**Background**

Warehouses that move goods in cage carts still push them by hand. We want to offer integrators, from our catalogue, a low driverless vehicle that creeps under a loaded cart, lifts it off its castors and carries it through aisles that people also use. It finds its way by code marks on the floor, and identifies a cart by a mark under the middle of its floor.

**Goals**

- Carry 600 kg including the cart, with its centre up to 100 mm off the vehicle's middle and 400 mm above the cart's floor.
- Raise the cart in 2 s, its castors at least 40 mm clear.
- Hold the cart's heading while the vehicle turns beneath it, and turn the cart a quarter turn in 3 s.
- Travel at 1.2 m/s laden and stop within 1 m.
- Run 8 hours on a charge, at 48 V.
- Let a technician take the covers off with the lift stuck up or down.

**Constraints**

- The cart is 1,200 mm square and its underside is 267 mm above the floor. Its castors, turned inward, leave a lane of 770 mm. A circle of 1,300 mm is free between legs and castors.
- Floors are indoor concrete with steps to 5 mm, at 5 to 40 °C.
- It must not tip at 2 m/s².
- It weighs at most 220 kg, for the customers' goods lifts.
- ISO 3691-4 applies to the vehicle, and ISO 13854 to gaps that close on a finger (25 mm).
- We build 800 a year. Works cost is at most €8,000, and tooling for the whole vehicle at most €80,000.
- We are a mid-sized builder of handling equipment with machining, fabrication and assembly of our own. Regional suppliers do castings, forgings, gears, plastics, rubber, surface treatment and electronics, and we buy drives and controls from catalogues.

---

**What the cart dictates**

The lane of 770 and the underside at 267 fix the envelope. I take 752 over the wheel fenders, 996 over the bumpers and 257 with the deck down. That leaves 9 mm a side and 10 mm above. The corners are rounded, so the vehicle spins in a circle of 1,133.

The rising parts weigh about 52 kg, so the lift carries (600 + 52) × 9.81 = 6.4 kN. The stroke is 60: 10 to reach the cart and 50 to clear the floor.

**Choices that set the layout**

| Question | Taken | Rejected | Why it loses |
|---|---|---|---|
| Travel | Two fixed drive wheels on the middle axle | Two steered drive units | Two more powered axes to pay for; the plain pair already turns on the spot |
| Wheel contact | Drive wheel and castor on a rocker | Sprung drive wheels | Springs set for laden grip, 2.1 kN on the pair, would lift the empty 2.0 kN vehicle off its castors |
| Lift | One crank and a linkage | Four screws joined by a belt | They must be kept in step, and only a sensor ends their stroke |
| Turning the cart | Geared ring with an open centre | Central shaft | It blocks the view of the cart's mark |
| Covers | Vacuum formed | Injection moulded | I expect moulds this large to use up the tooling allowance |

**Six wheels on three points**

Each rocker pivots 200 behind the axle, with a castor 155 further back. The front castors share a beam that pivots 365 ahead. The chassis therefore rests on three points, and all six wheels stay down.

With the load centred, the rear pivots carry 365/565 of the sprung weight, and the drive wheels take about 155/355 of that at any load. A 5 mm step tilts a rocker by 0.8°, and rubber buffers touch at 3°.

A 48 V, 750 W servo motor gives 2.4 N·m. Through a 20:1 hypoid reducer at 90% that is 43 N·m a wheel, with 120 at peak. Rolling at 2% resistance takes 7 N·m, and accelerating at 1 m/s² takes 36 more. At 3,000 rpm the 180 mm wheels run at 1.4 m/s.

**A lift that stops itself**

The crank's throw is 30. It pushes a lever of 78 on the front rock shaft, and a tie rod turns the rear shaft with it. Four arms of 78 raise four links, and these raise the frame. At mid-stroke the crank needs 6.4 kN × 30 mm = 192 N·m. The same 750 W motor on a 150:1 planetary reducer gives about 300, and makes the half turn in 1.5 s.

The rod's length puts the crank's dead centres at both ends of the stroke. The frame can't overrun its stroke, and a raised load hardly turns the crank back.

Two 30 mm posts, 230 apart, keep the frame upright in bronze bushes 50 long. The turntable's peak of 400 N·m puts 1.7 kN on each, and hard driving adds about 1.1. Raised, the middle of the bush is 95 below the frame: 2.8 kN × 95 / 2,651 mm³ = 100 MPa in hardened 42CrMo4.

**Turning the cart**

A 400 W motor, a 40:1 worm reducer and a 22-tooth pinion on the ring's 132 teeth give 240:1. That is 75°/s and about 200 N·m. An evenly loaded cart has 144 kg·m², so a quarter turn takes about 2.2 s before friction.

The upward camera hangs from the frame, not the deck. It looks through the ring, so no slip ring is needed.

**Pieces and processes**

At 800 a year, flat plate needs no tooling, so most of the structure is laser-cut. Only small plastic pieces earn an injection mould.

| Pieces | Material | Process | What it asks of the shape |
|---|---|---|---|
| Base, walls, rockers, beam, castor pads, rising frame, lugs | S355 | Laser, weld | Flat plates; fits bored after welding |
| Lift seat, bearing seats | S355 | Laser, mill, bore | Loose, so they can be finished square |
| Rock shafts, guide tubes | S355 tube | Sawn, bored | Plain ends |
| Pivot hubs, post sockets | S355 bar | Turned | Welded in, then bored |
| Arms, links, rods | S355 | Laser, bore | Flat, with round eyes |
| Pins, stub shafts, posts, crank | 42CrMo4 | Turned; all but the crank ground | Round |
| Pinion | 16MnCr5 | Hobbed, case hardened | Open both ends |
| Wheels | Aluminium 6061, TPU tread | Turned, overmoulded | Grooved rim |
| Deck | Aluminium 6061 | Laser | Flat, 12 thick |
| Trays, top plates | Aluminium 5052 | Laser | Flat |
| Brackets, guards, lids, camera plate, bumper rails | S235 | Laser or bent | Simple bends |
| Covers | ABS | Vacuum formed on one tool | Draft, no undercuts |
| Wheel caps; lamp lenses | ABS; polycarbonate | Injection moulded | Draft, even walls |
| Grip pads | NBR | Die cut | Flat |
| Circuit boards | FR4 | Etched, assembled | Flat |

The mass limit settles the deck. In aluminium it weighs about 14 kg. In steel it would be 40, and the vehicle 226.

**Bought parts, power and stopping**

Motors, reducers, slewing ring, castors, bearings, battery, drivers, scanner, cameras and safety controller are catalogue parts. Stop buttons, bumpers and the scanner's field all act through the safety controller. It applies the brakes, blocks the drivers and opens the contactor.

Motor leads hang in slack loops to the rockers and the rising frame. Leads to the covers are spirals, so a cover is drawn right off before it is unplugged.

**Building it and getting back in**

1. Weld the chassis and bore its fits.
2. Lower in the linkage, then fit the lift drive, crank and rod.
3. Bolt in rockers, wheels and beam.
4. Lower the frame into its guides, pin the links and bolt on the ring.
5. Fit trays, electrics and deck.
6. Slide in the battery, then the covers and top plates.

The top plates' screws are reached through holes in the deck. Plates and covers then slide out endways beneath it, the front cover once scanner and aerial are off.

**Check against the brief**

The model that follows doesn't yet have the changes I ask for below; its release waits for both, which protect people, astern and at the crank.

| Target | Verdict |
|---|---|
| 600 kg | Lift met: 192 of 300 N·m. The worst rear castor sees about 2.8 kN of its 2.9, so the whole is to be tested |
| Raise in 2 s, 40 clear | Met: 1.5 s at full speed, with 0.5 s left for starting and stopping; 50 |
| Heading; quarter turn in 3 s | To be tested; about 2.2 s before friction |
| 1.2 m/s | Met: 1.4 |
| Stop within 1 m | To be tested. From 1.4 m/s it needs at least 1 m/s², or friction of about 0.4 |
| 8 hours | To be tested. 1,440 Wh allows 180 W on average, and the 24 V side may take 84, with 4 more for the second scanner asked for below; through a converter at about 90% that draws 98. Laden at 1.2 m/s the wheels take 2 × 7 N·m × 13.3 rad/s = 187. At about 75% from battery to wheel that draws 250, and 82 are left, so nonstop it misses. Empty it draws about 250 × 200/800 = 62, so a quarter of the shift laden and a quarter empty take 78, which leaves 4 for starts and lifts: 14 kJ an hour, where each laden start takes about 0.8. Does the buyer need more laden travel than that? Then the battery must grow, which adds mass |
| Lane, height, circle | Met: 752, 257, 1,133. With 9 mm a side, steering accuracy is to be tested |
| Marks on floor and cart | To be tested; both views are open |
| No tipping at 2 m/s² | To be tested. Backward, a centred payload alone holds to 9.81 × 200/627 = 3.1; with the load 100 aft and the vehicle's own weight, I estimate 2.3. Sideways, with the load 100 off, it may lean onto the beam's buffers at about 2 |
| 5 mm steps; 5 to 40 °C | Swing is enough; laden castors and running hot and cold are to be tested |
| 220 kg | About 200 by estimate; to be weighed |
| 25 mm finger gap | Missed under the rising frame, which stops as little as 10 above the guide tubes; the skirt asked for below must keep fingers out. Between deck and top plates it is 242 − 217 = 25, with nothing to spare, so it's to be measured. The plates' screws are countersunk M3, which sink flush in 2 mm where M4 would not; button heads would leave 22.8 |
| ISO 3691-4 | Missed astern, where nothing detects a person before a carried cart does, and at the crank, which a finger can reach; both wait for the changes asked for below. The rest is to be assessed |
| Covers off, lift stuck | Met up and down, once the cart is off. If the turntable is stuck askew, the deck comes off first |
| 48 V; 800 a year | Met; processes chosen for that volume |
| €8,000 and €80,000 | Not costed; the formed covers and laser-cut plate serve both |

There are three more weak spots, of which I accept only the first:

- Braking at 2 m/s² would need friction of about 0.75, so the drive wheels slip first.
- Nothing scans astern, so it reverses at 0.3 m/s behind its bumper. A carried cart stands out (1,200 − 996) / 2 = 102 beyond that and meets a person first. A second scanner must watch the tail; its place by the charging socket and its price have to be worked out.
- With the deck up, the gap round the frame is open and a thin finger can reach part of the crank. The sinking frame also stops only 190 − 170 = 20 above the crank guard, 15 above a screw on it and 190 − 180 = 10 above the guide tubes. A soft skirt between frame and top plates must close that gap, and pull free of the plates so that the covers still come off; how it folds clear of the gear has to be worked out.

design.py (build123d, millimetres) builds the pieces and their assembly, and ends with product, the parts list, where each made piece names the folder of its shop programs. Its other words: bodies: what moves as one, the first standing still; joins: how the copies of a body hold; joints: a tree, each at 0 in the pose drawn; stops: copies that meet at the end of a range; loops: pins that close a linkage; couples: gears, screws, belts and cables; rolls: how it runs on the floor; cables: drawn only; order: each copy with the way it comes from, and how far; show: about six seconds of the product at work; along: threaded on before the wire is fixed; carries: the load of its use; yearly: how many are made in a year; spec: the ratings, loads, sizes and flows of such a product; drives: what moves each axis; tools: tool points with their payload; unit: two parts of one bought reducer or screw. Part 1 of 4:

FILE: design.py
"""Latent lifting warehouse AGV, 600 kg: two drive wheels on rockers, a crank and linkage lift, a geared turntable."""

import functools
import math

from build123d import *

# X forward, Y left, Z up, from the floor between the drive wheels. The deck is drawn raised.


def sin(angle):
    return math.sin(math.radians(angle))


def cos(angle):
    return math.cos(math.radians(angle))


def tan(angle):
    return math.tan(math.radians(angle))


def circle_of(across, count, start=0):
    """Points evenly spaced on a bolt circle."""
    return [(across / 2 * cos(start + 360 * k / count), across / 2 * sin(start + 360 * k / count)) for k in range(count)]


def corners(long, wide, x=0, y=0):
    """The four points of a rectangular screw pattern."""
    return [(x + i * long / 2, y + j * wide / 2) for i in (1, -1) for j in (1, -1)]


# ---- Shop standards
SIDES = (1, -1)  # left and right, or front and rear
LEAD, BUSH_LEAD = 0.5, 1.5  # lead-in chamfer of bores and pins, and of seats that take the radius under a bush's flange
EDGE_BREAK = 0.4  # chamfer on the cut edges of plates that a hand meets
RUN = 0.04  # taken off a pin that slips in or runs
PRESS = 0.04  # interference of a press fit
PITCH = {3: 0.5, 4: 0.7, 5: 0.8, 6: 1, 8: 1.25, 10: 1.5}  # ISO metric coarse
CLEAR = {3: 3.4, 4: 4.5, 5: 5.5, 6: 6.6, 8: 9, 10: 11}  # ISO 273, medium
SINK = {3: 6.72, 5: 11.2, 6: 13.44, 8: 17.92}  # countersinks for ISO 10642
CBORE = {4: 8, 8: 15, 10: 18}  # counterbores for ISO 4762

# ---- Covers
HALF_L, HALF_W, CORNER_R = 488, 365, 135  # at the hem
CORNER_X, CORNER_Y = HALF_L - CORNER_R, HALF_W - CORNER_R
HEM_Z, SHOULDER_Z, TIER_Z = 45, 178, 215
WALL, DRAFT, SHOULDER_R = 3, 3, 18
SEAM = 2  # between the front and the rear cover
TIER_L, TIER_W, TIER_BOW, TIER_R, TIER_DRAFT, TIER_EDGE = 382, 335, 720, 110, 20, 9  # the raised middle, at its foot
BLEND = 5  # at the foot of the raised middle
ARCH_R, ARCH_Z = 96, 100  # wheel opening, clear of the wheel with the rocker's buffer pressed in
FENDER_R, FENDER_Z, FENDER_Y, FENDER_EDGE, FENDER_DRAFT, FENDER_BLEND = 110, 93, 376, 8, 2, 2
WELL_W, WELL_R = 230, 40  # opening for the lift
WELL_FRONT, WELL_REAR = 230, 298
NOTCH_X, NOTCH_W, NOTCH_Z, NOTCH_R = 427, 58, 138, 6  # for the scanner
AERIAL_X, AERIAL_D, AERIAL_H, AERIAL_STUD = 405, 30, 30, 12
FINGER = 25  # least gap between pieces that close on a finger, ISO 13854
TOP_INSET, TOP_T = 21, 2  # black top plates
PILLAR_AT = [(456, 110), (456, -110)]  # under each cover's shoulder
COVER_SLEEVE, RIM_SLEEVE = (6.4, 8, 4.5, 15, 1.5), (3.4, 6, 5, 12, 2)  # bore, outside, length, flange, its thickness: screws are tightened on these, not on the plastic
SWITCH_Y, SWITCH_Z, SWITCH_HOLE = 205, 140, 22.5  # on-off switch in the tail
RIM_POST_AT = [(x, s * 298) for x in (60, 190) for s in SIDES]  # under each cover's rim
RAIL_INSET, RAIL_T, RAIL_H, RAIL_START = 5, 4, 30, 114  # bumper rail
RAIL_HOLE_Y, RAIL_HOLE = 140, 6  # for the bumper's lead
BUMPER_T, BUMPER_Z, BUMPER_H = 15, 22, 22

# ---- Lamps
LAMP_ANGLE, LAMP_Z = 23, 104  # round the corner from straight ahead
LENS_W, LENS_H, LENS_R, LENS_T, LENS_LAP = 100, 84, 14, 2.5, 5
LAMP_WINDOW, LAMP_WINDOW_Y = (86, 74, 8), 278  # behind the lens, seen from ahead
LENS_RIB, LENS_PLAY = 1.6, 0.4  # rib that locates it in the cover
DISH_W, DISH_H, DISH_Y, DISH_Z, DISH_DRAFT = 70, 31, 14, 120, 8  # flat seat for the buttons
LENS_FILLET, LENS_ROOT = LENS_T / 2, 0.5  # inside corners between its walls, whose outsides are a wall rounder, and the roots of rib and bosses
STOP_D, STOP_H = 30, 20  # the stop button's head stays inside the bumper
BUTTON_X, BUTTON_HOLE, STOP_HOLE = 20, 22.2, 16.2  # IEC 60947-5-1 panel holes D22 and D16
LED_Y, LED_Z, LED_SPAN, LED_BOSS, LED_PILOT = -19, 115, 58, 6, 2.3
LED_L, LED_W, BOARD_T, BOARD_HOLE, BOARD_CORNER = 70, 24, 1.6, 3.2, 3

# ---- Chassis
BASE_Z, BASE_T = 25, 10
FLOOR = BASE_Z + BASE_T
BASE_INSET = RAIL_INSET + RAIL_T
WALL_Y, WALL_T, WALL_TOP, WALL_REAR, WALL_FRONT = 204, 12, 167, -250, 287
WALL_WINDOW = (-70, 100, 150, 70)  # x, z, length, height
KEY_HOLE, CRANK_WINDOW = 12, 76  # a key reaches the lift's screws through these
CROSS_T, CROSS_H, CROSS_X = 10, 60, (272, -250)
CROSS_WINDOW = (110, 28)
WHEEL_BAY, WHEEL_BAY_Y = 86, 326
MOTOR_BAY = (-45, 262, 223, 313)  # x from, x to, y from, y to
BATTERY_BAY = (110, 290)
AIR_BAYS = [(200, -75, 80, 190), (-185, 0, 70, 260)]  # under the lift motor and the turn motor: x, y, length, width
CASTOR_HOLE, FLOOR_EYE = 150, 110
TRAY_T, TRAY_W, TRAY_FRONT, TRAY_THREAD = 5, 116, 205, 10  # the sockets of a wheel's motor rise past the front edge
TRAY_TOP = WALL_TOP + TRAY_T
TRAY_REAR = {1: WALL_REAR, -1: -322}  # the right tray runs on, under the contactor
GROMMET_AT = [(-258, -240), (-145, -236)]  # in the right tray, for the left drivers' feed and the brake chopper's lead
GROMMET_BORE, GROMMET_HOLE, GROMMET_D, GROMMET_LIP = 22, 28, 32, 1.5
TRAY_SCREW_X = (-225, -70, 85, 190)
SHELF_X, SHELF_L, SHELF_SCREW_X = 220, 116, (235, 270)
WALL_MID = WALL_Y + WALL_T / 2

# ---- Drive wheels
WHEEL_R, WHEEL_W, WHEEL_Y, TREAD_T, TREAD_EDGE = 90, 45, 330, 8, 3
RIM_D, WEB_Z, WEB_T = 144, 10, 12
TREAD_KEYS, TREAD_KEY_W, TREAD_KEY_DEEP = (8, 33), 4, 2  # grooves in the rim, which is knurled between them, lock the tread
HUB_PILOT, HUB_PCD = 32, 52
CAP_D, CAP_T, CAP_RIM, CAP_CROWN, CAP_PCD, CAP_WELL = 143, 2.5, 13, 24, 100, 10
CAP_WELL_T = 2  # the wall round a screw, whose inside corners are rounded by half of it

# ---- Suspension
SWING = 3  # degrees each way
PIVOT_X, PIVOT_Y, PIVOT_Z = -200, 293, 90
BEAM_X, ARM_T, ARM_TOP = 365, 15, 148
ROCKER_Y, ROCKER_BOSS = 308, 58
HUB_D, HUB_L, HUB_NOSE, HUB_NOSE_L, PIVOT_GRIP = 42, 82, 31.5, 2, 70
PIVOT_D, BEARING_D, BEARING_W, BEARING_RING = 25, 52, 15, 33.6  # 6205-2RS
JOURNAL_D, SEAT_BORE = PIVOT_D + 0.01, BEARING_D + 0.02  # k6 and H7: only the inner ring is tight
SEAT_T, SEAT_R, SEAT_L, SEAT_FOOT, SEAT_SPAN, SEAT_LIP = 20, 34, 102, 16, 84, 46
BUFFER_D, BUFFER_H, BUFFER_OFF, BUFFER_STUD = 30, 10, 70, 8
BELLY_L = BUFFER_OFF + BUFFER_D / 2 + 8  # an arm is flat so far to each side of its pivot
BELLY = (PIVOT_Z - FLOOR - BUFFER_H - (BUFFER_OFF + BUFFER_D / 2 - 1) * tan(SWING)) * cos(SWING)  # an arm's underside, below its pivot
CASTOR_H, CASTOR_R, CASTOR_W, CASTOR_TRAIL, CASTOR_PLATE_T = 105, 37.5, 60, 25, 5
CASTOR_SCREWS = corners(76, 76)
REAR_CASTOR, FRONT_CASTOR = (-355, 262), (BEAM_X, 200)
CASTOR_AT = [(x, s * y) for x, y in (REAR_CASTOR, FRONT_CASTOR) for s in SIDES]
PAD_L, PAD_W, PAD_T = 100, 130, 10
PAD_TOP = CASTOR_H + PAD_T

# ---- Servo motors: frame, length, pilot, bolt circle, screw, shaft, its length, key
SERVO_750 = (80, 145, 70, 90, 6, 19, 35, 6)  # 80 mm servo flange
SERVO_400 = (60, 130, 50, 70, 5, 14, 30, 5)  # 60 mm servo flange
SERVO_FLANGE, SOCKET_H = 8, 12
DRIVE_RATIO, DRIVE_D, DRIVE_DEEP, DRIVE_PILOT, DRIVE_PCD, DRIVE_INPUT = 20, 110, 82, 72, 92, 105
DRIVE_OUT = WHEEL_Y + WEB_Z - ROCKER_Y  # its output flange, beyond its mounting face
LIFT_RATIO, LIFTER_D, LIFTER_L, LIFTER_PILOT, LIFTER_PCD = 150, 124, 110, 84, 108
WORM_RATIO, WORM_D, WORM_H, WORM_OFF, WORM_PILOT, WORM_PCD, WORM_INPUT = 40, 96, 72, 40, 50, 75, 66

# ---- Lift
STROKE, ARM = 60, 78
THROW = STROKE / 2
REACH = math.sqrt(ARM**2 - THROW**2)  # of an arm, at either end of the stroke
ARM_SWING = math.degrees(math.asin(THROW / ARM))
LUG_X, SHAFT_Z, LINK_L = 130, 86, 100
SHAFT_X = (LUG_X - REACH, -LUG_X - REACH)
SHAFT_D, SHAFT_WALL, SHAFT_PLAY, STUB_D, STUB_DEEP = 40, 8, 0.5, 25, 40
BUSH_FLANGE, SHAFT_BUSH, LINK_BUSH = 1.5, (25, 28, 11.5, 35), (20, 23, 16.5, 30)  # bore, outside, length, flange
SHAFT_END = WALL_Y - BUSH_FLANGE - SHAFT_PLAY
STUB_L, PULLER_THREAD = 53.5, 12
LID_D, LID_T, LID_PCD = 62, 5, 44
PLATE_T, BELL_Y, BELL_HUB, EYE_R, PIN_D = 15, 167, 31, 18, 20
PIN_PLAY, PIN_HEAD, PIN_HEAD_T, PIN_TIP = 0.2, 28, 3, 3.5
PIN_GRIP = 2 * PLATE_T + BUSH_FLANGE + 3 * PIN_PLAY
LINK_Y = BELL_Y + PLATE_T + PIN_PLAY + BUSH_FLANGE
TIE_T, TIE_SPACER, TIE_BUSH = 10, 5, (20, 23, 11.5, 30)  # the spacer sets it clear of the link pins
TIE_Y = BELL_Y - PIN_PLAY - TIE_SPACER - BUSH_FLANGE
CLIP_20, CLIP_18 = (19, 1.2, 2.6, 4), (17, 1.2, 2.4, 3.9)  # DIN 471: groove, thickness, width, lug
CLIP_SLOT = 1.3
CRANK_X, CRANK_Z, CRANK_Y, CRANK_T, CRANK_D, CRANK_PCD, CRANK_PILOT = 202, 100, 104, 20, 100, 60, 20
CRANK_SCREWS = circle_of(CRANK_PCD, 6)[1:]  # the pin stands in the sixth place
MOUNT_Y, MOUNT_T, MOUNT_BACK, MOUNT_TOP = 82, 20, 70, 166
MOUNT_SUNK, CRANK_SUNK = 10.5, 9  # depths of counterbores
MOUNT_MID, MOUNT_THREAD, MOUNT_RELIEF = MOUNT_Y + MOUNT_T / 2, 12, 6  # the relief clears the weld at the foot of the cross wall
MOUNT_FEET, MOUNT_STAYS = [(CRANK_X + x, MOUNT_MID) for x in (-55, 0, 55)], (62, 82)  # the seat is screwed to the base, and at these heights to the cross wall
HOOD, HOOD_X, HOOD_Y = dict(width=78, foot=71, high=115), 179, 153  # guards the crank's top and outer side, up to the front tray
HOOD_FEET = [(MOUNT_MID - HOOD_Y, s * (CRANK_X - HOOD_X)) for s in SIDES]
CRANK_SPAN = math.hypot(CRANK_X - SHAFT_X[0], CRANK_Z - SHAFT_Z)
ROD_L = math.sqrt(CRANK_SPAN**2 - REACH**2)  # puts the crank's dead centres at both ends of the stroke
LEVER_MID = math.degrees(math.atan2(CRANK_Z - SHAFT_Z, CRANK_X - SHAFT_X[0]) + math.acos(REACH / CRANK_SPAN))
LEVER_UP, CRANK_UP = LEVER_MID + ARM_SWING, LEVER_MID + 90
LEVER_EYE, ROD_EYE, ROD_T, ROD_WAIST = 21, 27, 12, 30
BALL_D, BALL_W, BALL_SPHERE = 35, 16, 29  # GE20 spherical plain bearing
BALL_SEAT = BALL_D - PRESS  # P7
COLLAR_D, COLLAR_T = 25, 2
ROD_Y = CRANK_Y + CRANK_T + COLLAR_T + BALL_W / 2
POST_AT, POST_D, POST_L, POST_SEAT, POST_PLAY = [(-20, 115), (-20, -115)], 30, 160, 36, 0.08  # each takes 2.8 kN at the peak torques of turntable and wheels together
SOCKET_D, SOCKET_L, SOCKET_VENT = 50, 40, 10  # welded into the rising frame; a post is pressed into it
GUIDE_D, GUIDE_WALL, GUIDE_TOP = 50, 7, 180  # tube, welded into the base plate
SLEEVE_D, SLEEVE_L = 38, 50  # graphite-plugged bronze bush
WELD_GAP = 0.3  # of a laser-cut hole, over the hub or tube that is welded into it

# ---- Rising frame and turntable
FRAME_Z, FRAME_T, FRAME_R, FRAME_EYE = 250, 12, 25, 110  # lowered, the deck stays a finger's gap above the top plates
FRAME_OUTLINE = [(175, -195), (175, 195), (-175, 195), (-255, 135), (-270, -20), (-270, -135), (-175, -195)]
FRAME_TOP = FRAME_Z + FRAME_T
LUG_Z, LUG_W = SHAFT_Z + THROW + LINK_L, 40
MODULE, RING_TEETH, PINION_TEETH, BACKLASH, PINION_ANGLE = 3, 132, 22, 0.07, 200  # the teeth of pinion and ring are each thinned by the backlash
PINION_OFF = MODULE * (RING_TEETH + PINION_TEETH) / 2
PINION_AT = (PINION_OFF * cos(PINION_ANGLE), PINION_OFF * sin(PINION_ANGLE))
PINION_W, PINION_BORE, KEY_W, KEY_L, KEY_IN, KEY_OUT = 26, 18, 6, 22, 3.5, 2.8  # DIN 6885
GUARD_R, GUARD_T, GUARD_H, GUARD_LEG = 47.5, 3, 35, 30  # round the pinion, to the middle of the bar
RING_BORE, RING_RACE, RING_H, RING_STEP, RING_PCD, DECK_PCD = 294, 338, 34, 6, 315, 364
RING_SCREWS, RING_DOWELS, DOWEL_D = circle_of(RING_PCD, 8, 22.5), circle_of(RING_PCD, 2, 90), 8
DOWEL_L, DOWEL_SEAT, DOWEL_CORE, DOWEL_DEEP = 20, 7.98, 7.8, 8  # ISO 2338 m6, pressed into a blind hole
DECK_Z, DECK_T, DECK_EYE = FRAME_TOP + RING_STEP + RING_H, 12, 140
DECK_L, DECK_W, DECK_BOW, DECK_R = 380, 310, 640, 80
DECK_ACCESS = 9  # a driver reaches the top plates' screws through these
EYEBOLTS, EYEBOLT_THREAD = corners(300, 400), 10  # the robot is hoisted by these threads
GRIP_T, GRIP_X, GRIP_INSET = 3, 205, 8
LOAD_Z = DECK_Z + DECK_T + GRIP_T
ZERO_AT, ZERO_D, ZERO_L, ZERO_GAP = (-110, 0), 12, 50, 2
EYE_PLATE_D, EYE_PLATE_T, EYE_PLATE_SCREWS = 136, 2, circle_of(122, 2)

# ---- Electrics
SHEET_T, SHEET_R, SHEET_CORNER = 4, 4, 5  # bent brackets
CAMERA_W, CAMERA_H, CAMERA_LENS, CAMERA_PLUG, CAMERA_SCREWS = 44, 34, 26, 24, corners(34, 34)
CAMERA_BRACKET = dict(width=60, foot=32, high=68, arm=88)
CAMERA_BRACKET_X, CAMERA_FEET = -62, [(-20, 18), (-20, -18)]
SCANNER_X, SCANNER_Z, SCANNER_L, SCANNER_W, SCANNER_H, SCANNER_HEAD, SCANNER_HEAD_H = 432, 140, 46, 50, 36, 42, 34
SCANNER_BRACKET = dict(width=90, foot=38, high=SHOULDER_Z - WALL - FLOOR, arm=38)  # its arm carries the aerial
SCANNER_FEET, SCANNER_SCREWS, SCANNER_SUNK = [(-24, 33), (-24, -33)], [(14, 120), (-14, 120)], 10
AERIAL_SEAT = (SCANNER_X - SHEET_T - AERIAL_X, 0)
DOCK_X, DOCK_Z, DOCK_L, DOCK_W, DOCK_H = -442, 105, 36, 96, 44
DOCK_GAP, DOCK_CORNER = 2, 8  # of its window in the cover
DOCK_BRACKET = dict(width=136, foot=32, high=94)
DOCK_FEET, DOCK_SCREWS = [(-20, 58), (-20, -58)], [(36, DOCK_Z - FLOOR), (-36, DOCK_Z - FLOOR)]
LIMIT_W, LIMIT_L, LIMIT_Y = 18, 30, 146  # block sensors that watch the end of a link pin
LIMIT_BRACKET = dict(width=30, foot=36, high=94)
LIMIT_FEET = [(-24, 7), (-24, -7)]
LIMIT_Z = (SHAFT_Z - THROW, SHAFT_Z + THROW)
LIMIT_SCREWS = [(y, z - FLOOR) for z in LIMIT_Z for y in (7, -7)]
SPEAKER_AT, SPEAKER_W, SPEAKER_PITCH = (305, -312), 66, 53
SOUND_HOLE, SOUND_HOLES = 10, [(SPEAKER_AT[0] + u, SPEAKER_AT[1] + v) for u, v in [(0, 0), *circle_of(40, 6)]]  # in the base plate
BATTERY_X, BATTERY_L, BATTERY_W, BATTERY_H, BATTERY_FEET = -352, 160, 360, 130, corners(150, 382)
EAR_T, PLUG, PLUG_W = 3, 3, 10  # bought units: thickness of their ears; how far their sockets stand out, and how wide
DRIVER, DRIVER_Y, DRIVER_X = (120, 64, 30), 259, (120, -55)  # length, width, height
CONVERTER, CONVERTER_AT = (74, 64, 30), (316, 313)  # on the base plate, which cools it
SAFETY, SAFETY_AT = (100, 45, 30), (112, 20)  # on the base plate
CHOPPER, CHOPPER_AT = (54, 50, 30), (-95, -259)  # on the base plate, which cools it
FUSE, FUSE_AT = (50, 22, 26), (-307, -125)  # on the battery; facing sockets of the 48 V path stand 50 or more apart
CONTACTOR, CONTACTOR_AT = (44, 40, 34), (-295, -240)
PRECHARGER, PRECHARGER_AT = (40, 24, 20), (-245, -295)
BUS, BUS_AT = (56, 26, 28), (-201, -254)
COMPUTER, COMPUTER_AT = (130, 84, 32), (275, -105)
EDGE_X, WALL_LANE, OUTER_LANE, INNER_SOCKET, FLOOR_LANE = 343, WALL_Y + WALL_T + 5, 313, DRIVER_Y - 22, 158  # the harness runs before the front tray, along the walls, the trays and the floor
FRAME_TIE_X, TALL_TIE, LOW_TIE = 80, 25, 6.5  # where cables leave the rising frame; the heights of the ties' loops
FEED_X, SHELF_LANE = -262, 329  # the left drivers' feed crosses behind the cross wall; the front lamps' leads run under the front tray
SPIRAL_D, SPIRAL_R, SPIRAL_TURNS, SPIRAL_PITCH = 4.5, 15, 7, 6  # a spiral lead to a cover holds 660 of cable
SPIRAL_X, SPIRAL_Y, SPIRAL_Z, SPIRAL_TIE_X = 378, 245, 154, 442  # where those of the lamps begin, and are tied to the covers
SWITCH_SPIRAL_X, SWITCH_TIE_X = -342, -402
EAR = 7  # screw centre, beyond a unit's end
CONTROL_L, CONTROL_W, CONTROL_AT, CONTROL_LIFT = 170, 90, (275, 95), 8
CONTROL_SCREWS = corners(160, 80) + [(0, 40), (0, -40)]
LAMP_SOCKETS = {"control": 0, "first switch": -16, "second switch": 16}  # along the lamp board's back
CONTROL_SOCKETS = {  # the way that each mouth faces on the control board, and its place along that edge
    "supply": ((1, 0), -24), "rear left lamp": ((1, 0), 1), "left drivers": ((1, 0), 23), "computer": ((-1, 0), 0), "scanner": ((-1, 0), -22),
    "right drivers": ((0, -1), -62), "front right lamp": ((0, -1), -40), "rear bumper": ((0, -1), -20), "rear right lamp": ((0, -1), 15),
    "contactor": ((0, -1), 32), "front bumper": ((0, -1), 47), "front left lamp": ((0, -1), 65),
    "zero sensor": ((0, 1), -55), "safety controller": ((0, 1), -27), "upper limit": ((0, 1), 53), "lower limit": ((0, 1), 65),
}

# ---- The cage cart that it carries; its tubes are solid
CART_AT, CART_HALF, CART_H, CART_TUBE, CART_POST = (-24, -26), 600, 800, 20, 24
CART_BARS, CART_RUNNERS = 13, 5
TOUCHDOWN = 120  # degrees of the crank, as its castors near the floor
CART_LEG, CART_LEG_Y, CART_LEG_H, CART_WHEEL, CART_CLEAR = (95, 110), 455, 158, 75, 50

UP, DOWN, AHEAD, ASTERN, LEFT, RIGHT = (0, 0, 1), (0, 0, -1), (1, 0, 0), (-1, 0, 0), (0, 1, 0), (0, -1, 0)
ON = (Align.CENTER, Align.CENTER, Align.MIN)
UNDER = (Align.CENTER, Align.CENTER, Align.MAX)


# ======== Shared features


def lead_in(part, *diameters, top_only=False, size=LEAD):
    """Chamfers the mouths of a plate's bores of these diameters."""
    box = part.part.bounding_box()
    levels = [box.max.Z] if top_only else [box.min.Z, box.max.Z]
    rims = [e for e in part.edges().filter_by(GeomType.CIRCLE) if e.is_closed and any(abs(2 * e.radius - d) < 1e-4 for d in diameters)]
    chamfer([e for e in rims if any(abs(e.arc_center.Z - z) < 1e-4 for z in levels)], size)


def break_edges(part, above=(), below=()):
    """Chamfers a plate's outline and windows on both faces, and the mouths of the screw holes at these points on its top and its underside."""
    faces, edges = part.faces().filter_by(Plane.XY).sort_by(Axis.Z), []
    for face, mouths in ((faces[-1], above), (faces[0], below)):
        for wire in face.wires():
            box = wire.bounding_box()
            if max(box.size) > FINGER or any(math.dist(at, (box.center().X, box.center().Y)) < 0.01 for at in mouths):
                edges += wire.edges()
    chamfer(edges, EDGE_BREAK)


def tapped(size, depth):
    """A blind tapped hole below z = 0, with its core hole three pitches deeper."""
    with BuildPart() as hole:
        Cylinder(size / 2, depth, align=UNDER)
        Cylinder((size - PITCH[size]) / 2, depth + 3 * PITCH[size], align=UNDER)
    return hole.part


def half_section(*points):
    """The section of a turned piece, from (diameter, z) points."""
    with BuildSketch(Plane.XZ) as section:
        Polygon(*[(d / 2, z) for d, z in points], align=None)
    return section.sketch


def bowed(half_l, half_w, bow, corner):
    """An oblong with bowed ends and round corners."""
    x = half_l - bow + math.sqrt(bow**2 - half_w**2)
    with BuildSketch() as plan:
        with BuildLine():
            for s in SIDES:
                ThreePointArc((s * x, -s * half_w), (s * half_l, 0), (s * x, s * half_w))
                Line((s * x, s * half_w), (-s * x, s * half_w))
        make_face()
        fillet(plan.vertices(), corner)
    return plan.sketch


def lever_outline(hub, eye, length):
    """Two circles on the x axis and their tangents."""
    lean = math.degrees(math.asin((hub - eye) / length))
    with BuildSketch() as outline:
        with BuildLine():
            back = CenterArc((0, 0), hub, 90 - lean, 180 + 2 * lean)
            tip = CenterArc((length, 0), eye, lean - 90, 180 - 2 * lean)
            Line(back @ 1, tip @ 0)
            Line(tip @ 1, back @ 0)
        make_face()
    return outline.sketch


def gear_outline(teeth, phase=0):
    """Involute teeth of 20 degrees with round roots; the first points along phase."""
    pitch = MODULE * teeth / 2
    base, tip, root = pitch * cos(20), pitch + MODULE, pitch - 1.25 * MODULE

    def half(r):
        roll = math.acos(base / r)
        return 90 / teeth - math.degrees(BACKLASH / 2 / pitch) + math.degrees(tan(20)) - 20 - math.degrees(math.tan(roll) - roll)

    def at(r, angle):
        return (r * cos(angle), r * sin(angle))

    low = max(base + 0.05, pitch - MODULE)
    heel = 180 / teeth - math.degrees(0.08 * MODULE / root)
    radii = [low + (tip - low) * k / 4 for k in range(5)]
    with BuildSketch() as outline:
        with BuildLine():
            for middle in [phase + 360 * k / teeth for k in range(teeth)]:
                for s in SIDES:
                    Spline(*[at(r, middle + s * half(r)) for r in radii])
                    RadiusArc(at(low, middle + s * half(low)), at(root, middle + s * heel), s * 0.55 * MODULE)
                ThreePointArc(at(tip, middle - half(tip)), at(tip, middle), at(tip, middle + half(tip)))
                Line(at(root, middle + heel), at(root, middle + 360 / teeth - heel))
        make_face()
    return outline.sketch


def ears(unit, x=0, y=0, turned=False):
    """Where the two screws of a bought unit stand."""
    reach = unit[0] / 2 + EAR
    return [(x, y + s * reach) if turned else (x + s * reach, y) for s in SIDES]


def frame_at(origin, z=UP, x=None):
    return Location(Plane(origin, x_dir=x or (LEFT if abs(z[0]) > 0.9 else AHEAD), z_dir=z))


def upright(x, y, z, angle=0):
    """Stands a plate fore and aft, from y toward the right, its own x raised by angle."""
    return frame_at((x, y, z), RIGHT, (cos(angle), 0, sin(angle)))


def outer(side, y, thickness):
    """The left face of a plate that lies from y to y + thickness out from the middle."""
    return y + thickness if side > 0 else -y


def turned_about(place, points):
    """Points of a piece's own plan, in the product's plan."""
    return [tuple((place * Pos(*p)).position)[:2] for p in points]


CAMERA_PLACE = Location((CAMERA_BRACKET_X, 0, FLOOR))
SCANNER_PLACE = Location((SCANNER_X - SHEET_T, 0, FLOOR), (0, 0, 180))
DOCK_PLACE = Location((DOCK_X + SHEET_T, 0, FLOOR))
LIMIT_PLACE = Location((-LUG_X + LIMIT_W / 2, LIMIT_Y, FLOOR), (0, 0, 180))
HOOD_PLACE = frame_at((HOOD_X, HOOD_Y, MOUNT_TOP + SHEET_T), DOWN, LEFT)
HOOD_SCREWS = turned_about(HOOD_PLACE, HOOD_FEET)
BRACKET_FEET = [p for place, feet in ((CAMERA_PLACE, CAMERA_FEET), (SCANNER_PLACE, SCANNER_FEET), (DOCK_PLACE, DOCK_FEET), (LIMIT_PLACE, LIMIT_FEET)) for p in turned_about(place, feet)]
PIVOTS = [frame_at((PIVOT_X, s * PIVOT_Y, PIVOT_Z), LEFT) for s in SIDES] + [frame_at((BEAM_X, 0, PIVOT_Z), AHEAD)]  # z is the axis
SEAT_OFF = HUB_L / 2 + SEAT_T / 2
SEAT_FEET = [p for s in SIDES for p in corners(SEAT_SPAN, 2 * SEAT_OFF, PIVOT_X, s * PIVOT_Y)] + corners(2 * SEAT_OFF, SEAT_SPAN, BEAM_X)
BUFFER_AT = [(PIVOT_X + k * BUFFER_OFF, s * (ROCKER_Y + ARM_T / 2)) for s in SIDES for k in SIDES] + [(BEAM_X, k * BUFFER_OFF) for k in SIDES]
PILLARS = [(s * x, s * y) for s in SIDES for x, y in PILLAR_AT]
RIM_POSTS = [(s * x, s * y) for s in SIDES for x, y in RIM_POST_AT]
FLOOR_UNIT_SCREWS = ears(CONVERTER, *CONVERTER_AT) + ears(SAFETY, *SAFETY_AT, turned=True) + ears(CHOPPER, *CHOPPER_AT, turned=True)
FUSE_SCREWS = ears(FUSE, *FUSE_AT, turned=True)
WORM_SCREWS = [(PINION_AT[0] + u, PINION_AT[1] + v) for u, v in circle_of(WORM_PCD, 4, 45)]
SPEAKER_SCREWS = corners(SPEAKER_PITCH, SPEAKER_PITCH, *SPEAKER_AT)
BATTERY_SCREWS = [(BATTERY_X + x, y) for x, y in BATTERY_FEET]
BASE_THREADS = {8: SEAT_FEET + BUFFER_AT, 6: PILLARS + BATTERY_SCREWS, 5: BRACKET_FEET, 4: SPEAKER_SCREWS + FLOOR_UNIT_SCREWS}
CONTROL_PLACE = Location((*CONTROL_AT, TRAY_TOP + CONTROL_LIFT), (0, 0, 90))
CONTROL_POSTS = turned_about(CONTROL_PLACE, CONTROL_SCREWS)


def tray_units(side):
    """The M4 screws of what stands on the left or the right tray."""
    drivers = [p for x in DRIVER_X for p in ears(DRIVER, x, side * DRIVER_Y)]
    if side > 0:
        return drivers
    return drivers + ears(CONTACTOR, *CONTACTOR_AT, turned=True) + ears(BUS, *BUS_AT, turned=True) + ears(PRECHARGER, *PRECHARGER_AT)


# ======== Covers and lamps


@functools.cache
def hull(inset, low):
    """The body's skin, or what lies inset within it, from the height low upward."""
    grow = (HEM_Z - low) * tan(DRAFT) - inset
    with BuildPart() as skirt:
        with BuildSketch(Plane.XY.offset(low)):
            RectangleRounded(2 * (HALF_L + grow), 2 * (HALF_W + grow), CORNER_R + grow)
        extrude(amount=SHOULDER_Z - inset - low, taper=DRAFT)
        fillet(skirt.edges().group_by(Axis.Z)[-1], SHOULDER_R - inset)
    grow = inset * tan(TIER_DRAFT) - inset / cos(TIER_DRAFT)
    with BuildPart() as tier:
        add(skirt.part)
        with BuildSketch(Plane.XY.offset(SHOULDER_Z - inset)):
            add(bowed(TIER_L + grow, TIER_W + grow, TIER_BOW + grow, TIER_R + grow))
        extrude(amount=TIER_Z - SHOULDER_Z, taper=TIER_DRAFT)
        fillet(tier.edges().group_by(Axis.Z)[-1], TIER_EDGE - inset)
        shoulder = tier.faces().filter_by(Plane.XY).sort_by(Axis.Z)[-2]
        fillet(shoulder.inner_wires()[0].edges(), BLEND + inset)
    with BuildPart() as fenders:
        with BuildSketch(Plane.XZ):
            with BuildLine():
                arch = CenterArc((0, FENDER_Z), FENDER_R - inset, DRAFT, 180 - 2 * DRAFT)
                foot = (arch @ 0).X + ((arch @ 0).Y - low) * tan(DRAFT)
                Polyline(arch @ 1, (-foot, low), (foot, low), arch @ 0)
            make_face()
        extrude(amount=2 * FENDER_Y, both=True)
        with BuildSketch(Plane.YZ):
            wide = [FENDER_Y - inset - (z - HEM_Z) * tan(FENDER_DRAFT) for z in (0, TIER_Z)]
            Polygon((-wide[0], 0), (wide[0], 0), (wide[1], TIER_Z), (-wide[1], TIER_Z), align=None)
        extrude(amount=2 * FENDER_R, both=True, mode=Mode.INTERSECT)
        fillet([e for e in fenders.edges() if abs(e.center().Y) > TIER_W and e.center().Z > low + 1], FENDER_EDGE - inset)
    with BuildPart() as whole:
        add(tier.part)
        add(fenders.part)
        fillet([e for e in whole.edges(Select.NEW) if e.center().Z > low + 1], FENDER_BLEND + inset)
    return whole.part


def lamp_plane(side):
    """On a front corner's axis: z points out through the lamp, y up."""
    return Plane((CORNER_X, side * CORNER_Y, LAMP_Z), x_dir=(-side * sin(LAMP_ANGLE), cos(LAMP_ANGLE), 0), z_dir=(cos(LAMP_ANGLE), side * sin(LAMP_ANGLE), 0))


def cover(well):
    """What both covers share, formed on one tool: the lift's well, wheel arches, lamp windows and screw holes."""
    with BuildPart() as shell:
        add(hull(0, HEM_Z))
        add(hull(WALL, HEM_Z - 10), mode=Mode.SUBTRACT)
        split(bisect_by=Plane.YZ.offset(SEAM / 2), keep=Keep.TOP)
        with BuildSketch(Plane.XY.offset(SHOULDER_Z)):
            RectangleRounded(2 * well, 2 * WELL_W, WELL_R)
            with Locations(*RIM_POST_AT):
                Circle(CLEAR[6] / 2)
        extrude(amount=TIER_Z, mode=Mode.SUBTRACT)
        with Locations(*[(x, y, SHOULDER_Z) for x, y in PILLAR_AT]):
            Hole(CLEAR[8] / 2, 2 * WALL)
        for side in SIDES:
            with BuildSketch(Plane.XZ.offset(-side * (HALF_W - 5))):
                with Locations((0, ARCH_Z - ARCH_R)):
                    SlotCenterToCenter(2 * ARCH_R, 2 * ARCH_R, rotation=90)
            extrude(amount=-side * 30, mode=Mode.SUBTRACT)
        with BuildSketch(Plane.YZ.offset(HALF_L)):
            with Locations(*[(side * LAMP_WINDOW_Y, LAMP_Z) for side in SIDES]):
                RectangleRounded(*LAMP_WINDOW)
        extrude(amount=-CORNER_R / 2, mode=Mode.SUBTRACT)
    return shell.part


def make_front_cover():
    with BuildPart() as front:
        add(cover(WELL_FRONT))
        with BuildSketch(Plane.XY.offset(NOTCH_Z)):
            with Locations((NOTCH_X + NOTCH_W, 0)):
                RectangleRounded(2 * NOTCH_W, NOTCH_W, NOTCH_R)
        extrude(amount=TIER_Z, mode=Mode.SUBTRACT)
        with Locations((AERIAL_X, 0, SHOULDER_Z)):
            Hole(AERIAL_STUD / 2 + 0.25, 2 * WALL)
    return front.part


def make_rear_cover():
    with BuildPart() as rear:
        add(cover(WELL_REAR))
        with BuildSketch(Plane.YZ.offset(HALF_L - 20)):  # for the charging dock and the on-off switch
            with Locations((0, DOCK_Z)):
                RectangleRounded(DOCK_W + 2 * DOCK_GAP, DOCK_H + 2 * DOCK_GAP, DOCK_CORNER)
            with Locations((-SWITCH_Y, SWITCH_Z)):
                Circle(SWITCH_HOLE / 2)
        extrude(amount=30, mode=Mode.SUBTRACT)
    return rear.part


def frame_outline():
    with BuildSketch() as outline:
        Polygon(*FRAME_OUTLINE, align=None)
        fillet(outline.vertices(), FRAME_R)
    return outline.sketch


def top_plate(keep):
    """In two halves, so that a cover comes off with the deck in place."""
    with BuildPart() as plate:
        with BuildSketch() as opening:  # frame and ring rise through it
            add(frame_outline())
            offset(amount=FINGER)
            Circle(MODULE * (RING_TEETH + 2) / 2 + FINGER)
        extrude(bowed(TIER_L - TOP_INSET, TIER_W - TOP_INSET, TIER_BOW - TOP_INSET, TIER_R - TOP_INSET), amount=TOP_T)
        extrude(opening.sketch, amount=TOP_T, mode=Mode.SUBTRACT)
        with Locations(*[(x, y, TOP_T) for x, y in RIM_POSTS]):  # flush, as the deck sinks to a finger's gap above
            CounterSinkHole(CLEAR[3] / 2, SINK[3] / 2, counter_sink_angle=90)
        split(bisect_by=Plane.YZ.offset(SEAM / 2 if keep == Keep.TOP else -SEAM / 2), keep=keep)
        break_edges(plate)
    return plate.part


def make_front_top_plate():
    return top_plate(Keep.TOP)


def make_rear_top_plate():
    return top_plate(Keep.BOTTOM)


def corner_skin(grow):
    """The cone of a cover's corner, grown outward, as the lens sees it: its axis is y."""
    radius = CORNER_R - (LAMP_Z - HEM_Z) * tan(DRAFT) + grow
    with BuildPart() as cone:
        Cone(radius + LENS_H * tan(DRAFT), radius - LENS_H * tan(DRAFT), 2 * LENS_H, rotation=(-90, 0, 0))
    return cone.part


def lens_dish(grow):
    """The hollow over the buttons' seat, grown by a wall's thickness if wanted."""
    with BuildPart() as dish:
        with BuildSketch(Plane.XY.offset(DISH_Z - grow)):
            with Locations((0, DISH_Y)):
                SlotOverall(DISH_W + 1.6 * grow, DISH_H + 1.6 * grow)
        extrude(amount=CORNER_R + LENS_T - DISH_Z + grow, taper=-DISH_DRAFT)
        fillet(dish.faces().sort_by(Axis.Z)[0].edges(), LENS_FILLET + grow)
    return dish.part


@functools.cache
def lens():
    """The moulding that both lamp lenses are drilled from; z = 0 is the axis of the cover's corner."""
    rib = 2 * (LENS_LAP + LENS_PLAY)
    with BuildPart() as locating:
        with BuildSketch():
            RectangleRounded(LENS_W - rib, LENS_H - rib, LENS_R - rib / 2)
            offset(amount=-LENS_RIB, mode=Mode.SUBTRACT)
        extrude(amount=2 * CORNER_R)
        add(corner_skin(0.5 - WALL), mode=Mode.SUBTRACT)
    with BuildPart() as body:
        with BuildSketch():
            RectangleRounded(LENS_W, LENS_H, LENS_R)
        extrude(amount=2 * CORNER_R)
        add(corner_skin(0), mode=Mode.SUBTRACT)
        add(locating.part)
        fillet(body.edges(Select.NEW), LENS_ROOT)
        add(lens_dish(LENS_T))
        fillet(body.edges(Select.NEW), LENS_FILLET)
        with BuildSketch(Plane.XY.offset(LED_Z)):  # bosses for the LED board
            with Locations((-LED_SPAN / 2, LED_Y), (LED_SPAN / 2, LED_Y)):
                Circle(LED_BOSS / 2)
        extrude(amount=25, taper=-1)
        fillet(body.edges(Select.NEW), LENS_ROOT)
        add(corner_skin(LENS_T), mode=Mode.INTERSECT)
        add(lens_dish(0), mode=Mode.SUBTRACT)
        fillet(body.edges(Select.NEW), LENS_FILLET + LENS_T)
        with Locations((-LED_SPAN / 2, LED_Y, LED_Z), (LED_SPAN / 2, LED_Y, LED_Z)):
            Cone(LED_PILOT / 2 + 0.05, LED_PILOT / 2 - 0.1, 12, align=ON, mode=Mode.SUBTRACT)
    return body.part


def make_button_lens():
    with BuildPart() as drilled:
        add(lens())
        with Locations((-BUTTON_X, DISH_Y, DISH_Z), (BUTTON_X, DISH_Y, DISH_Z)):
            Hole(BUTTON_HOLE / 2, 2 * LENS_T)
    return drilled.part


def make_stop_lens():
    with BuildPart() as drilled:
        add(lens())
        with Locations((0, DISH_Y, DISH_Z)):
            Hole(STOP_HOLE / 2, 2 * LENS_T)
    return drilled.part


def circuit_board(long, wide, screws):
    with BuildPart() as board:
        with BuildSketch():
            RectangleRounded(long, wide, BOARD_CORNER)
            with Locations(*screws):
                Circle(BOARD_HOLE / 2, mode=Mode.SUBTRACT)
        extrude(amount=BOARD_T)
    return board.part


def make_lamp_board():
    return circuit_board(LED_L, LED_W, [(s * LED_SPAN / 2, 0) for s in SIDES])


def make_control_board():
    return circuit_board(CONTROL_L, CONTROL_W, CONTROL_SCREWS)


def half_hoop(inset, thickness):
    """A band round one end of the body, from wheel to wheel."""
    with BuildSketch() as band:
        RectangleRounded(2 * (HALF_L - inset + thickness), 2 * (HALF_W - inset + thickness), CORNER_R - inset + thickness)
        offset(amount=-thickness, mode=Mode.SUBTRACT)
        split(bisect_by=Plane.YZ.offset(RAIL_START), keep=Keep.TOP)
    return band.sketch


def make_bumper_rail():
    with BuildPart() as rail:
        extrude(half_hoop(BASE_INSET, RAIL_T), amount=RAIL_H)
        with Locations(frame_at((HALF_L, RAIL_HOLE_Y, RAIL_H / 2), AHEAD)):
            Hole(RAIL_HOLE / 2, 20)
    return rail.part


def make_bumper():
    with BuildPart() as strip:
        extrude(half_hoop(RAIL_INSET, BUMPER_T), amount=BUMPER_H)
        rims = strip.edges().group_by(Axis.Z)
        fillet([e for e in rims[0] + rims[-1] if outside_hem(e.center())], 6)
    return strip.part


def outside_hem(point):
    """Whether a point lies on the bumper's outer face."""
    return math.hypot(max(abs(point.X) - CORNER_X, 0), max(abs(point.Y) - CORNER_Y, 0)) > CORNER_R + BUMPER_T - RAIL_INSET - 1


# ======== Chassis


def make_base_plate():
    with BuildPart() as base:
        with BuildSketch() as plan:
            RectangleRounded(2 * (HALF_L - BASE_INSET), 2 * (HALF_W - BASE_INSET), CORNER_R - BASE_INSET)
            x0, x1, y0, y1 = MOTOR_BAY
            bay = [(-WHEEL_BAY, HALF_W), (-WHEEL_BAY, WHEEL_BAY_Y), (x0, WHEEL_BAY_Y), (x0, y0), (x1, y0), (x1, y1), (WHEEL_BAY, y1), (WHEEL_BAY, HALF_W)]
            Polygon(*bay, align=None, mode=Mode.SUBTRACT)
            Polygon(*[(x, -y) for x, y in reversed(bay)], align=None, mode=Mode.SUBTRACT)
            fillet([v for v in plan.vertices() if -WHEEL_BAY - 1 < v.X < x1 + 1], 6)
            Circle(FLOOR_EYE / 2, mode=Mode.SUBTRACT)
            with Locations(*CASTOR_AT):
                Circle(CASTOR_HOLE / 2, mode=Mode.SUBTRACT)
            with Locations((BATTERY_X, 0)):
                RectangleRounded(*BATTERY_BAY, 20, mode=Mode.SUBTRACT)
            for x, y, long, wide in AIR_BAYS:
                with Locations((x, y)):
                    RectangleRounded(long, wide, 20, mode=Mode.SUBTRACT)
            with Locations(*POST_AT):
                Circle((GUIDE_D + WELD_GAP) / 2, mode=Mode.SUBTRACT)
            with Locations(*SOUND_HOLES):
                Circle(SOUND_HOLE / 2, mode=Mode.SUBTRACT)
            for size, points in BASE_THREADS.items():
                with Locations(*points):
                    Circle(size / 2, mode=Mode.SUBTRACT)
        extrude(amount=BASE_T)
        with Locations(*[frame_at((x, y, 0), DOWN) for x, y in MOUNT_FEET]):
            CounterSinkHole(CLEAR[8] / 2, SINK[8] / 2, counter_sink_angle=90)
        break_edges(base, SOUND_HOLES, SOUND_HOLES + [at for points in BASE_THREADS.values() for at in points])
    return base.part


def make_side_wall():
    """x and y are the product's x and z."""
    with BuildPart() as wall:
        with BuildSketch():
            Polygon((WALL_REAR, FLOOR), (WALL_FRONT, FLOOR), (WALL_FRONT, WALL_TOP), (WALL_REAR, WALL_TOP), align=None)
            with Locations(WALL_WINDOW[:2]):
                RectangleRounded(*WALL_WINDOW[2:], 20, mode=Mode.SUBTRACT)
            with Locations((CRANK_X, CRANK_Z)):
                Circle(CRANK_WINDOW / 2, mode=Mode.SUBTRACT)
                with Locations(*circle_of(LIFTER_PCD, 6)):
                    Circle(KEY_HOLE / 2, mode=Mode.SUBTRACT)
            with Locations(*[(x, SHAFT_Z) for x in SHAFT_X]):
                Circle(SHAFT_BUSH[1] / 2, mode=Mode.SUBTRACT)
                with Locations(*circle_of(LID_PCD, 3, 90)):
                    Circle(5 / 2, mode=Mode.SUBTRACT)
        extrude(amount=WALL_T)
        lead_in(wall, SHAFT_BUSH[1], size=BUSH_LEAD)
        with Locations(*[frame_at((x, WALL_TOP, WALL_T / 2), LEFT) for x in TRAY_SCREW_X + SHELF_SCREW_X]):
            add(tapped(5, TRAY_THREAD), mode=Mode.SUBTRACT)
    return wall.part


def make_cross_wall():
    with BuildPart() as wall:
        with BuildSketch():
            Rectangle(2 * WALL_Y, CROSS_H, align=(Align.CENTER, Align.MIN))
            with Locations((-WALL_Y / 2, CROSS_H / 2), (0, CROSS_H / 2)):
                SlotOverall(CROSS_WINDOW[0] * 0.7, CROSS_WINDOW[1], mode=Mode.SUBTRACT)
            with Locations(*[(MOUNT_MID, z - FLOOR) for z in MOUNT_STAYS]):
                Circle(CLEAR[8] / 2, mode=Mode.SUBTRACT)
        extrude(amount=CROSS_T)
    return wall.part


def make_lift_seat():
    """About the crank's axis; z = 0 is the face that the reducer bears on."""
    with BuildPart() as seat:
        with BuildSketch() as outline:
            low, high, front = FLOOR - CRANK_Z, MOUNT_TOP - CRANK_Z, CRANK_X - CROSS_X[0]
            Polygon((front, low), (MOUNT_BACK, low), (MOUNT_BACK, high), (front, high), align=None)
            fillet(outline.vertices().group_by(Axis.Y)[-1], 10)
            chamfer(outline.vertices().sort_by_distance((front, low))[0], MOUNT_RELIEF)
            Circle(LIFTER_PILOT / 2, mode=Mode.SUBTRACT)
        extrude(amount=MOUNT_T)
        lead_in(seat, LIFTER_PILOT)
        with Locations(*[(x, y, MOUNT_T) for x, y in circle_of(LIFTER_PCD, 6)]):
            CounterBoreHole(CLEAR[10] / 2, CBORE[10] / 2, MOUNT_SUNK)
        with Locations(*[frame_at((CRANK_X - x, high, MOUNT_T / 2), LEFT) for x, _ in HOOD_SCREWS]):
            add(tapped(5, TRAY_THREAD), mode=Mode.SUBTRACT)
        with Locations(*[frame_at((CRANK_X - x, low, MOUNT_T / 2), RIGHT) for x, _ in MOUNT_FEET], *[frame_at((front, z - CRANK_Z, MOUNT_T / 2), ASTERN) for z in MOUNT_STAYS]):
            add(tapped(8, MOUNT_THREAD), mode=Mode.SUBTRACT)
    return seat.part


def tray(side):
    with BuildPart() as plate:
        with BuildSketch():
            with Locations(((TRAY_REAR[side] + TRAY_FRONT) / 2, side * (WALL_Y + TRAY_W / 2))):
                RectangleRounded(TRAY_FRONT - TRAY_REAR[side], TRAY_W, 8)
            if side < 0:
                with Locations(*GROMMET_AT):
                    Circle(GROMMET_HOLE / 2, mode=Mode.SUBTRACT)
            with Locations(*[(x, side * WALL_MID) for x in TRAY_SCREW_X]):
                Circle(CLEAR[5] / 2, mode=Mode.SUBTRACT)
            with Locations(*tray_units(side)):
                Circle(4 / 2, mode=Mode.SUBTRACT)
            with Locations(*[p for p in RIM_POSTS if p[1] * side > 0]):
                Circle(3 / 2, mode=Mode.SUBTRACT)
        extrude(amount=TRAY_T)
    return plate.part


def make_left_tray():
    return tray(1)


def make_right_tray():
    return tray(-1)


def make_front_tray():
    with BuildPart() as plate:
        with BuildSketch():
            with Locations((SHELF_X + SHELF_L / 2, 0)):
                RectangleRounded(SHELF_L, 2 * (WALL_Y + WALL_T + 3), 8)
            for d, points in ((CLEAR[5], [(x, s * WALL_MID) for x in SHELF_SCREW_X for s in SIDES]), (4, ears(COMPUTER, *COMPUTER_AT, turned=True)), (3, CONTROL_POSTS)):
                with Locations(*points):
                    Circle(d / 2, mode=Mode.SUBTRACT)
        extrude(amount=TRAY_T)
    return plate.part


def bracket(feet, holes, hole_d, width, foot, high, arm=0):
    """Bent sheet: the upright's back is x = 0, the foot runs toward -x, an arm (if any) toward +x from the top."""
    with BuildPart() as sheet:
        with BuildSketch(Plane.XZ) as profile:
            top = [(0, high - SHEET_T), (arm, high - SHEET_T), (arm, high)] if arm else [(0, high)]
            Polygon((-foot, 0), (0, 0), *top, (-SHEET_T, high), (-SHEET_T, SHEET_T), (-foot, SHEET_T), align=None)
            bends = [((0, 0), (-SHEET_T, SHEET_T))] + [((-SHEET_T, high), (0, high - SHEET_T))] * bool(arm)
            for outside, inside in bends:
                fillet(profile.vertices().sort_by_distance(outside)[0], SHEET_R + SHEET_T)
                fillet(profile.vertices().sort_by_distance(inside)[0], SHEET_R)
        extrude(amount=width / 2, both=True)
        free_end = sheet.edges().filter_by(Axis.Z).group_by(Axis.X)[-1] if arm else sheet.edges().filter_by(Axis.X).group_by(Axis.Z)[-1]
        fillet(sheet.edges().filter_by(Axis.Z).group_by(Axis.X)[0] + free_end, SHEET_CORNER)
        with Locations(*[(x, y, SHEET_T) for x, y in feet]):
            Hole(CLEAR[5] / 2, SHEET_T)
        if holes:
            with Locations(*[(x, y, high) if arm else frame_at((0, x, y), AHEAD) for x, y in holes]):
                Hole(hole_d / 2, SHEET_T)
    return sheet.part


def make_camera_bracket():
    with BuildPart() as bent:
        add(bracket(CAMERA_FEET, [(x - CAMERA_BRACKET_X, y) for x, y in CAMERA_SCREWS], CLEAR[3], **CAMERA_BRACKET))
        with Locations((-CAMERA_BRACKET_X, 0, CAMERA_BRACKET["high"])):
            Hole(CAMERA_LENS / 2 + 0.5, SHEET_T)
    return bent.part


def make_scanner_bracket():
    with BuildPart() as bent:
        add(bracket(SCANNER_FEET, [AERIAL_SEAT], AERIAL_STUD, **SCANNER_BRACKET))
        with Locations(*[frame_at((0, y, z), AHEAD) for y, z in SCANNER_SCREWS]):
            Hole(4 / 2, SHEET_T)
    return bent.part


def make_dock_bracket():
    return bracket(DOCK_FEET, DOCK_SCREWS, CLEAR[5], **DOCK_BRACKET)


def make_limit_bracket():
    return bracket(LIMIT_FEET, LIMIT_SCREWS, CLEAR[3], **LIMIT_BRACKET)


def make_crank_guard():
    return bracket(HOOD_FEET, [], 0, **HOOD)


# ======== Suspension


def make_rocker():
    """x and y are the product's x and z."""
    tail, belly = REAR_CASTOR[0] - PAD_L / 2 + 10, PIVOT_Z - BELLY
    with BuildPart() as rocker:
        with BuildSketch() as outline:
            Polygon((0, ARM_TOP), (tail + 90, ARM_TOP), (tail, PAD_TOP + 15), (tail, PAD_TOP), (PIVOT_X - BELLY_L, PAD_TOP), (PIVOT_X - BELLY_L, belly), (0, belly), align=None)
            with Locations((0, WHEEL_R)):
                Circle(ROCKER_BOSS)
            fillet([v for v in outline.vertices() if tail < v.X < -1], 8)
            with Locations((0, WHEEL_R)):
                Circle(DRIVE_PILOT / 2, mode=Mode.SUBTRACT)
                with Locations(*circle_of(DRIVE_PCD, 8, 22.5)):
                    Circle(CLEAR[8] / 2, mode=Mode.SUBTRACT)
            with Locations((PIVOT_X, PIVOT_Z)):
                Circle((HUB_D + WELD_GAP) / 2, mode=Mode.SUBTRACT)
        extrude(amount=ARM_T)
        lead_in(rocker, DRIVE_PILOT)
    return rocker.part

def make_cross_beam():
    """x and y are the product's y and z."""
    tip = FRONT_CASTOR[1] + PAD_W / 2 - 12
    half = [(BELLY_L, PIVOT_Z - BELLY), (118, PAD_TOP), (tip, PAD_TOP), (tip, PAD_TOP + 17), (90, ARM_TOP)]
    with BuildPart() as beam:
        with BuildSketch() as outline:
            Polygon(*half, *[(-x, z) for x, z in reversed(half)], align=None)
            fillet([v for v in outline.vertices() if abs(v.X) < tip - 1], 8)
            with Locations((0, PIVOT_Z)):
                Circle((HUB_D + WELD_GAP) / 2, mode=Mode.SUBTRACT)
        extrude(amount=ARM_T)
    return beam.part


def make_castor_pad():
    with BuildPart() as pad:
        with BuildSketch():
            RectangleRounded(PAD_L, PAD_W, 8)
            with Locations(*CASTOR_SCREWS):
                Circle(8 / 2, mode=Mode.SUBTRACT)
        extrude(amount=PAD_T)
    return pad.part


def make_pivot_hub():
    with BuildPart() as hub:
        Cylinder(HUB_D / 2, HUB_L - 2 * HUB_NOSE_L)
        chamfer(hub.edges().filter_by(GeomType.CIRCLE), LEAD)
        Cylinder(HUB_NOSE / 2, HUB_L / 2, align=UNDER)  # touches one bearing's inner ring; the pin's collar touches the other's
        Hole(PIVOT_D / 2)
        lead_in(hub, PIVOT_D)
    return hub.part


def make_pivot_pin():
    with BuildPart() as pin:
        Cylinder(JOURNAL_D / 2, HUB_L + 2 * BEARING_W)
        chamfer(pin.edges().filter_by(GeomType.CIRCLE), 2 * LEAD)
        with Locations((0, 0, HUB_L / 2 - HUB_NOSE_L)):
            Cylinder(HUB_NOSE / 2, HUB_NOSE_L, align=ON)  # it is pressed home to this collar
            Cylinder((PIVOT_D + PRESS) / 2, PIVOT_GRIP, align=UNDER)
    return pin.part


def make_bearing_seat():
    """About the bearing's axis; the bearing goes in from the top face."""
    low = FLOOR - PIVOT_Z
    with BuildPart() as seat:
        with BuildSketch() as outline:
            Circle(SEAT_R)
            Rectangle(2 * SEAT_R, -low, align=(Align.CENTER, Align.MAX))
            with Locations((0, low)):
                Rectangle(SEAT_L, SEAT_FOOT, align=(Align.CENTER, Align.MIN))
            fillet([v for v in outline.vertices() if abs(v.Y - low - SEAT_FOOT) < 0.01], 1.2)
            Circle(SEAT_LIP / 2, mode=Mode.SUBTRACT)
        extrude(amount=SEAT_T)
        with Locations((0, 0, SEAT_T)):
            Hole(SEAT_BORE / 2, BEARING_W)
        lead_in(seat, SEAT_BORE)
        with Locations(*[frame_at((s * SEAT_SPAN / 2, low + SEAT_FOOT, SEAT_T / 2), LEFT) for s in SIDES]):
            Hole(CLEAR[8] / 2, SEAT_FOOT)
    return seat.part


# ======== Drive wheels


def tread_keys():
    """The rings of the tread that fill the rim's grooves."""
    with BuildPart() as keys:
        with BuildSketch(*[Plane.XY.offset(z) for z in TREAD_KEYS]):
            Circle(WHEEL_R - TREAD_T)
            Circle(WHEEL_R - TREAD_T - TREAD_KEY_DEEP, mode=Mode.SUBTRACT)
        extrude(amount=TREAD_KEY_W)
    return keys.part


def make_wheel_hub():
    with BuildPart() as hub:
        Cylinder(WHEEL_R - TREAD_T, WHEEL_W, align=ON)
        add(tread_keys(), mode=Mode.SUBTRACT)
        Cylinder(RIM_D / 2, WEB_Z, align=ON, mode=Mode.SUBTRACT)
        with Locations((0, 0, WEB_Z + WEB_T)):
            Cylinder(RIM_D / 2, WHEEL_W, align=ON, mode=Mode.SUBTRACT)
        Hole(HUB_PILOT / 2)
        chamfer(hub.edges().filter_by(GeomType.CIRCLE).filter_by(lambda e: abs(2 * e.radius - HUB_PILOT) < 0.01), LEAD)
        lead_in(hub, RIM_D)
        with Locations(*circle_of(HUB_PCD, 8)):
            Hole(CLEAR[6] / 2)
        with Locations(*circle_of(CAP_PCD, 3, 90)):
            Hole(4 / 2)
    return hub.part


def make_wheel_tread():
    bore, out = 2 * (WHEEL_R - TREAD_T), 2 * WHEEL_R
    with BuildPart() as tread:
        revolve(half_section((bore, 0), (out - 2 * TREAD_EDGE, 0), (out, TREAD_EDGE), (out, WHEEL_W - TREAD_EDGE), (out - 2 * TREAD_EDGE, WHEEL_W), (bore, WHEEL_W)), Axis.Z)
        add(tread_keys())
    return tread.part


def cap_dome(inset):
    """The wheel cap's outside, or what lies inset within it; z = 0 is the wheel's web."""
    r, edge, crown = CAP_D / 2 - inset, CAP_CROWN - 4 - inset, CAP_CROWN - inset
    with BuildPart() as dome:
        with BuildSketch(Plane.XZ) as section:
            with BuildLine():
                shoulder = (r - (edge - CAP_RIM) * tan(2), edge)
                Polyline((0, crown), (0, CAP_RIM), (r, CAP_RIM), shoulder)
                TangentArc((0, crown), shoulder, tangent=(1, 0))
            make_face()
            fillet(section.vertices().sort_by_distance(shoulder)[0], 4 - inset)
        revolve(axis=Axis.Z)
    return dome.part


def cap_wells():
    """The hollows that take the cap's three screws."""
    with BuildPart() as wells:
        with Locations(*[(x, y, CAP_T) for x, y in circle_of(CAP_PCD, 3, 90)]):
            Cone(CAP_WELL / 2, CAP_WELL / 2 + CAP_CROWN * tan(1.5), CAP_CROWN, align=ON)
            fillet(wells.edges().group_by(Axis.Z)[0], CAP_WELL_T / 2)
            Cylinder(CLEAR[4] / 2, CAP_T, align=UNDER)
    return wells.part


def make_wheel_cap():
    with BuildPart() as bosses:
        with Locations(*circle_of(CAP_PCD, 3, 90)):
            Cone(CAP_WELL / 2 + CAP_WELL_T, CAP_WELL / 2 + CAP_WELL_T + (CAP_CROWN - 3.5) * tan(1.5), CAP_CROWN - 3.5, align=ON)
        fillet(bosses.edges().group_by(Axis.Z)[0], 1.5 * CAP_WELL_T)
    with BuildPart() as cap:
        add(cap_dome(0))
        add(cap_dome(CAP_T), mode=Mode.SUBTRACT)
        add(bosses.part)
        fillet(cap.edges(Select.NEW), CAP_WELL_T / 2)
        add(cap_wells(), mode=Mode.SUBTRACT)
    return cap.part


# ======== Lift


def make_rock_shaft():
    with BuildPart() as shaft:
        Cylinder(SHAFT_D / 2, 2 * SHAFT_END)
        Hole(SHAFT_D / 2 - SHAFT_WALL)
        with Locations((0, 0, SHAFT_END), frame_at((0, 0, -SHAFT_END), DOWN)):
            Hole(STUB_D / 2, STUB_DEEP)
        lead_in(shaft, STUB_D)
    return shaft.part


def make_stub_shaft():
    with BuildPart() as stub:
        Cylinder((STUB_D - RUN) / 2, STUB_L, align=UNDER)
        chamfer(stub.edges().filter_by(GeomType.CIRCLE), LEAD)
        add(tapped(8, PULLER_THREAD), mode=Mode.SUBTRACT)
    return stub.part


def make_shaft_lid():
    with BuildPart() as lid:
        Cylinder(LID_D / 2, LID_T, align=ON)
        with Locations(*[(x, y, LID_T) for x, y in circle_of(LID_PCD, 3, 90)]):
            CounterSinkHole(CLEAR[5] / 2, SINK[5] / 2, counter_sink_angle=90)
    return lid.part


def make_bell_crank():
    """The lifting arm lies along x, the tie rod's lever along y."""
    with BuildPart() as bell:
        with BuildSketch() as outline:
            with PolarLocations(0, 2, 0, 180):
                add(lever_outline(BELL_HUB, EYE_R, ARM))
            fillet(outline.vertices().sort_by_distance((BELL_HUB, BELL_HUB))[0], 20)
            Circle((SHAFT_D + WELD_GAP) / 2, mode=Mode.SUBTRACT)
            with Locations((ARM, 0), (0, ARM)):
                Circle(PIN_D / 2, mode=Mode.SUBTRACT)
        extrude(amount=PLATE_T)
        lead_in(bell, PIN_D)
    return bell.part


def make_drive_lever():
    with BuildPart() as lever:
        with BuildSketch():
            add(lever_outline(BELL_HUB + 2, LEVER_EYE, ARM))
            Circle((SHAFT_D + WELD_GAP) / 2, mode=Mode.SUBTRACT)
            with Locations((ARM, 0)):
                Circle(PIN_D / 2, mode=Mode.SUBTRACT)
        extrude(amount=CRANK_T)
        lead_in(lever, PIN_D, top_only=True)
    return lever.part
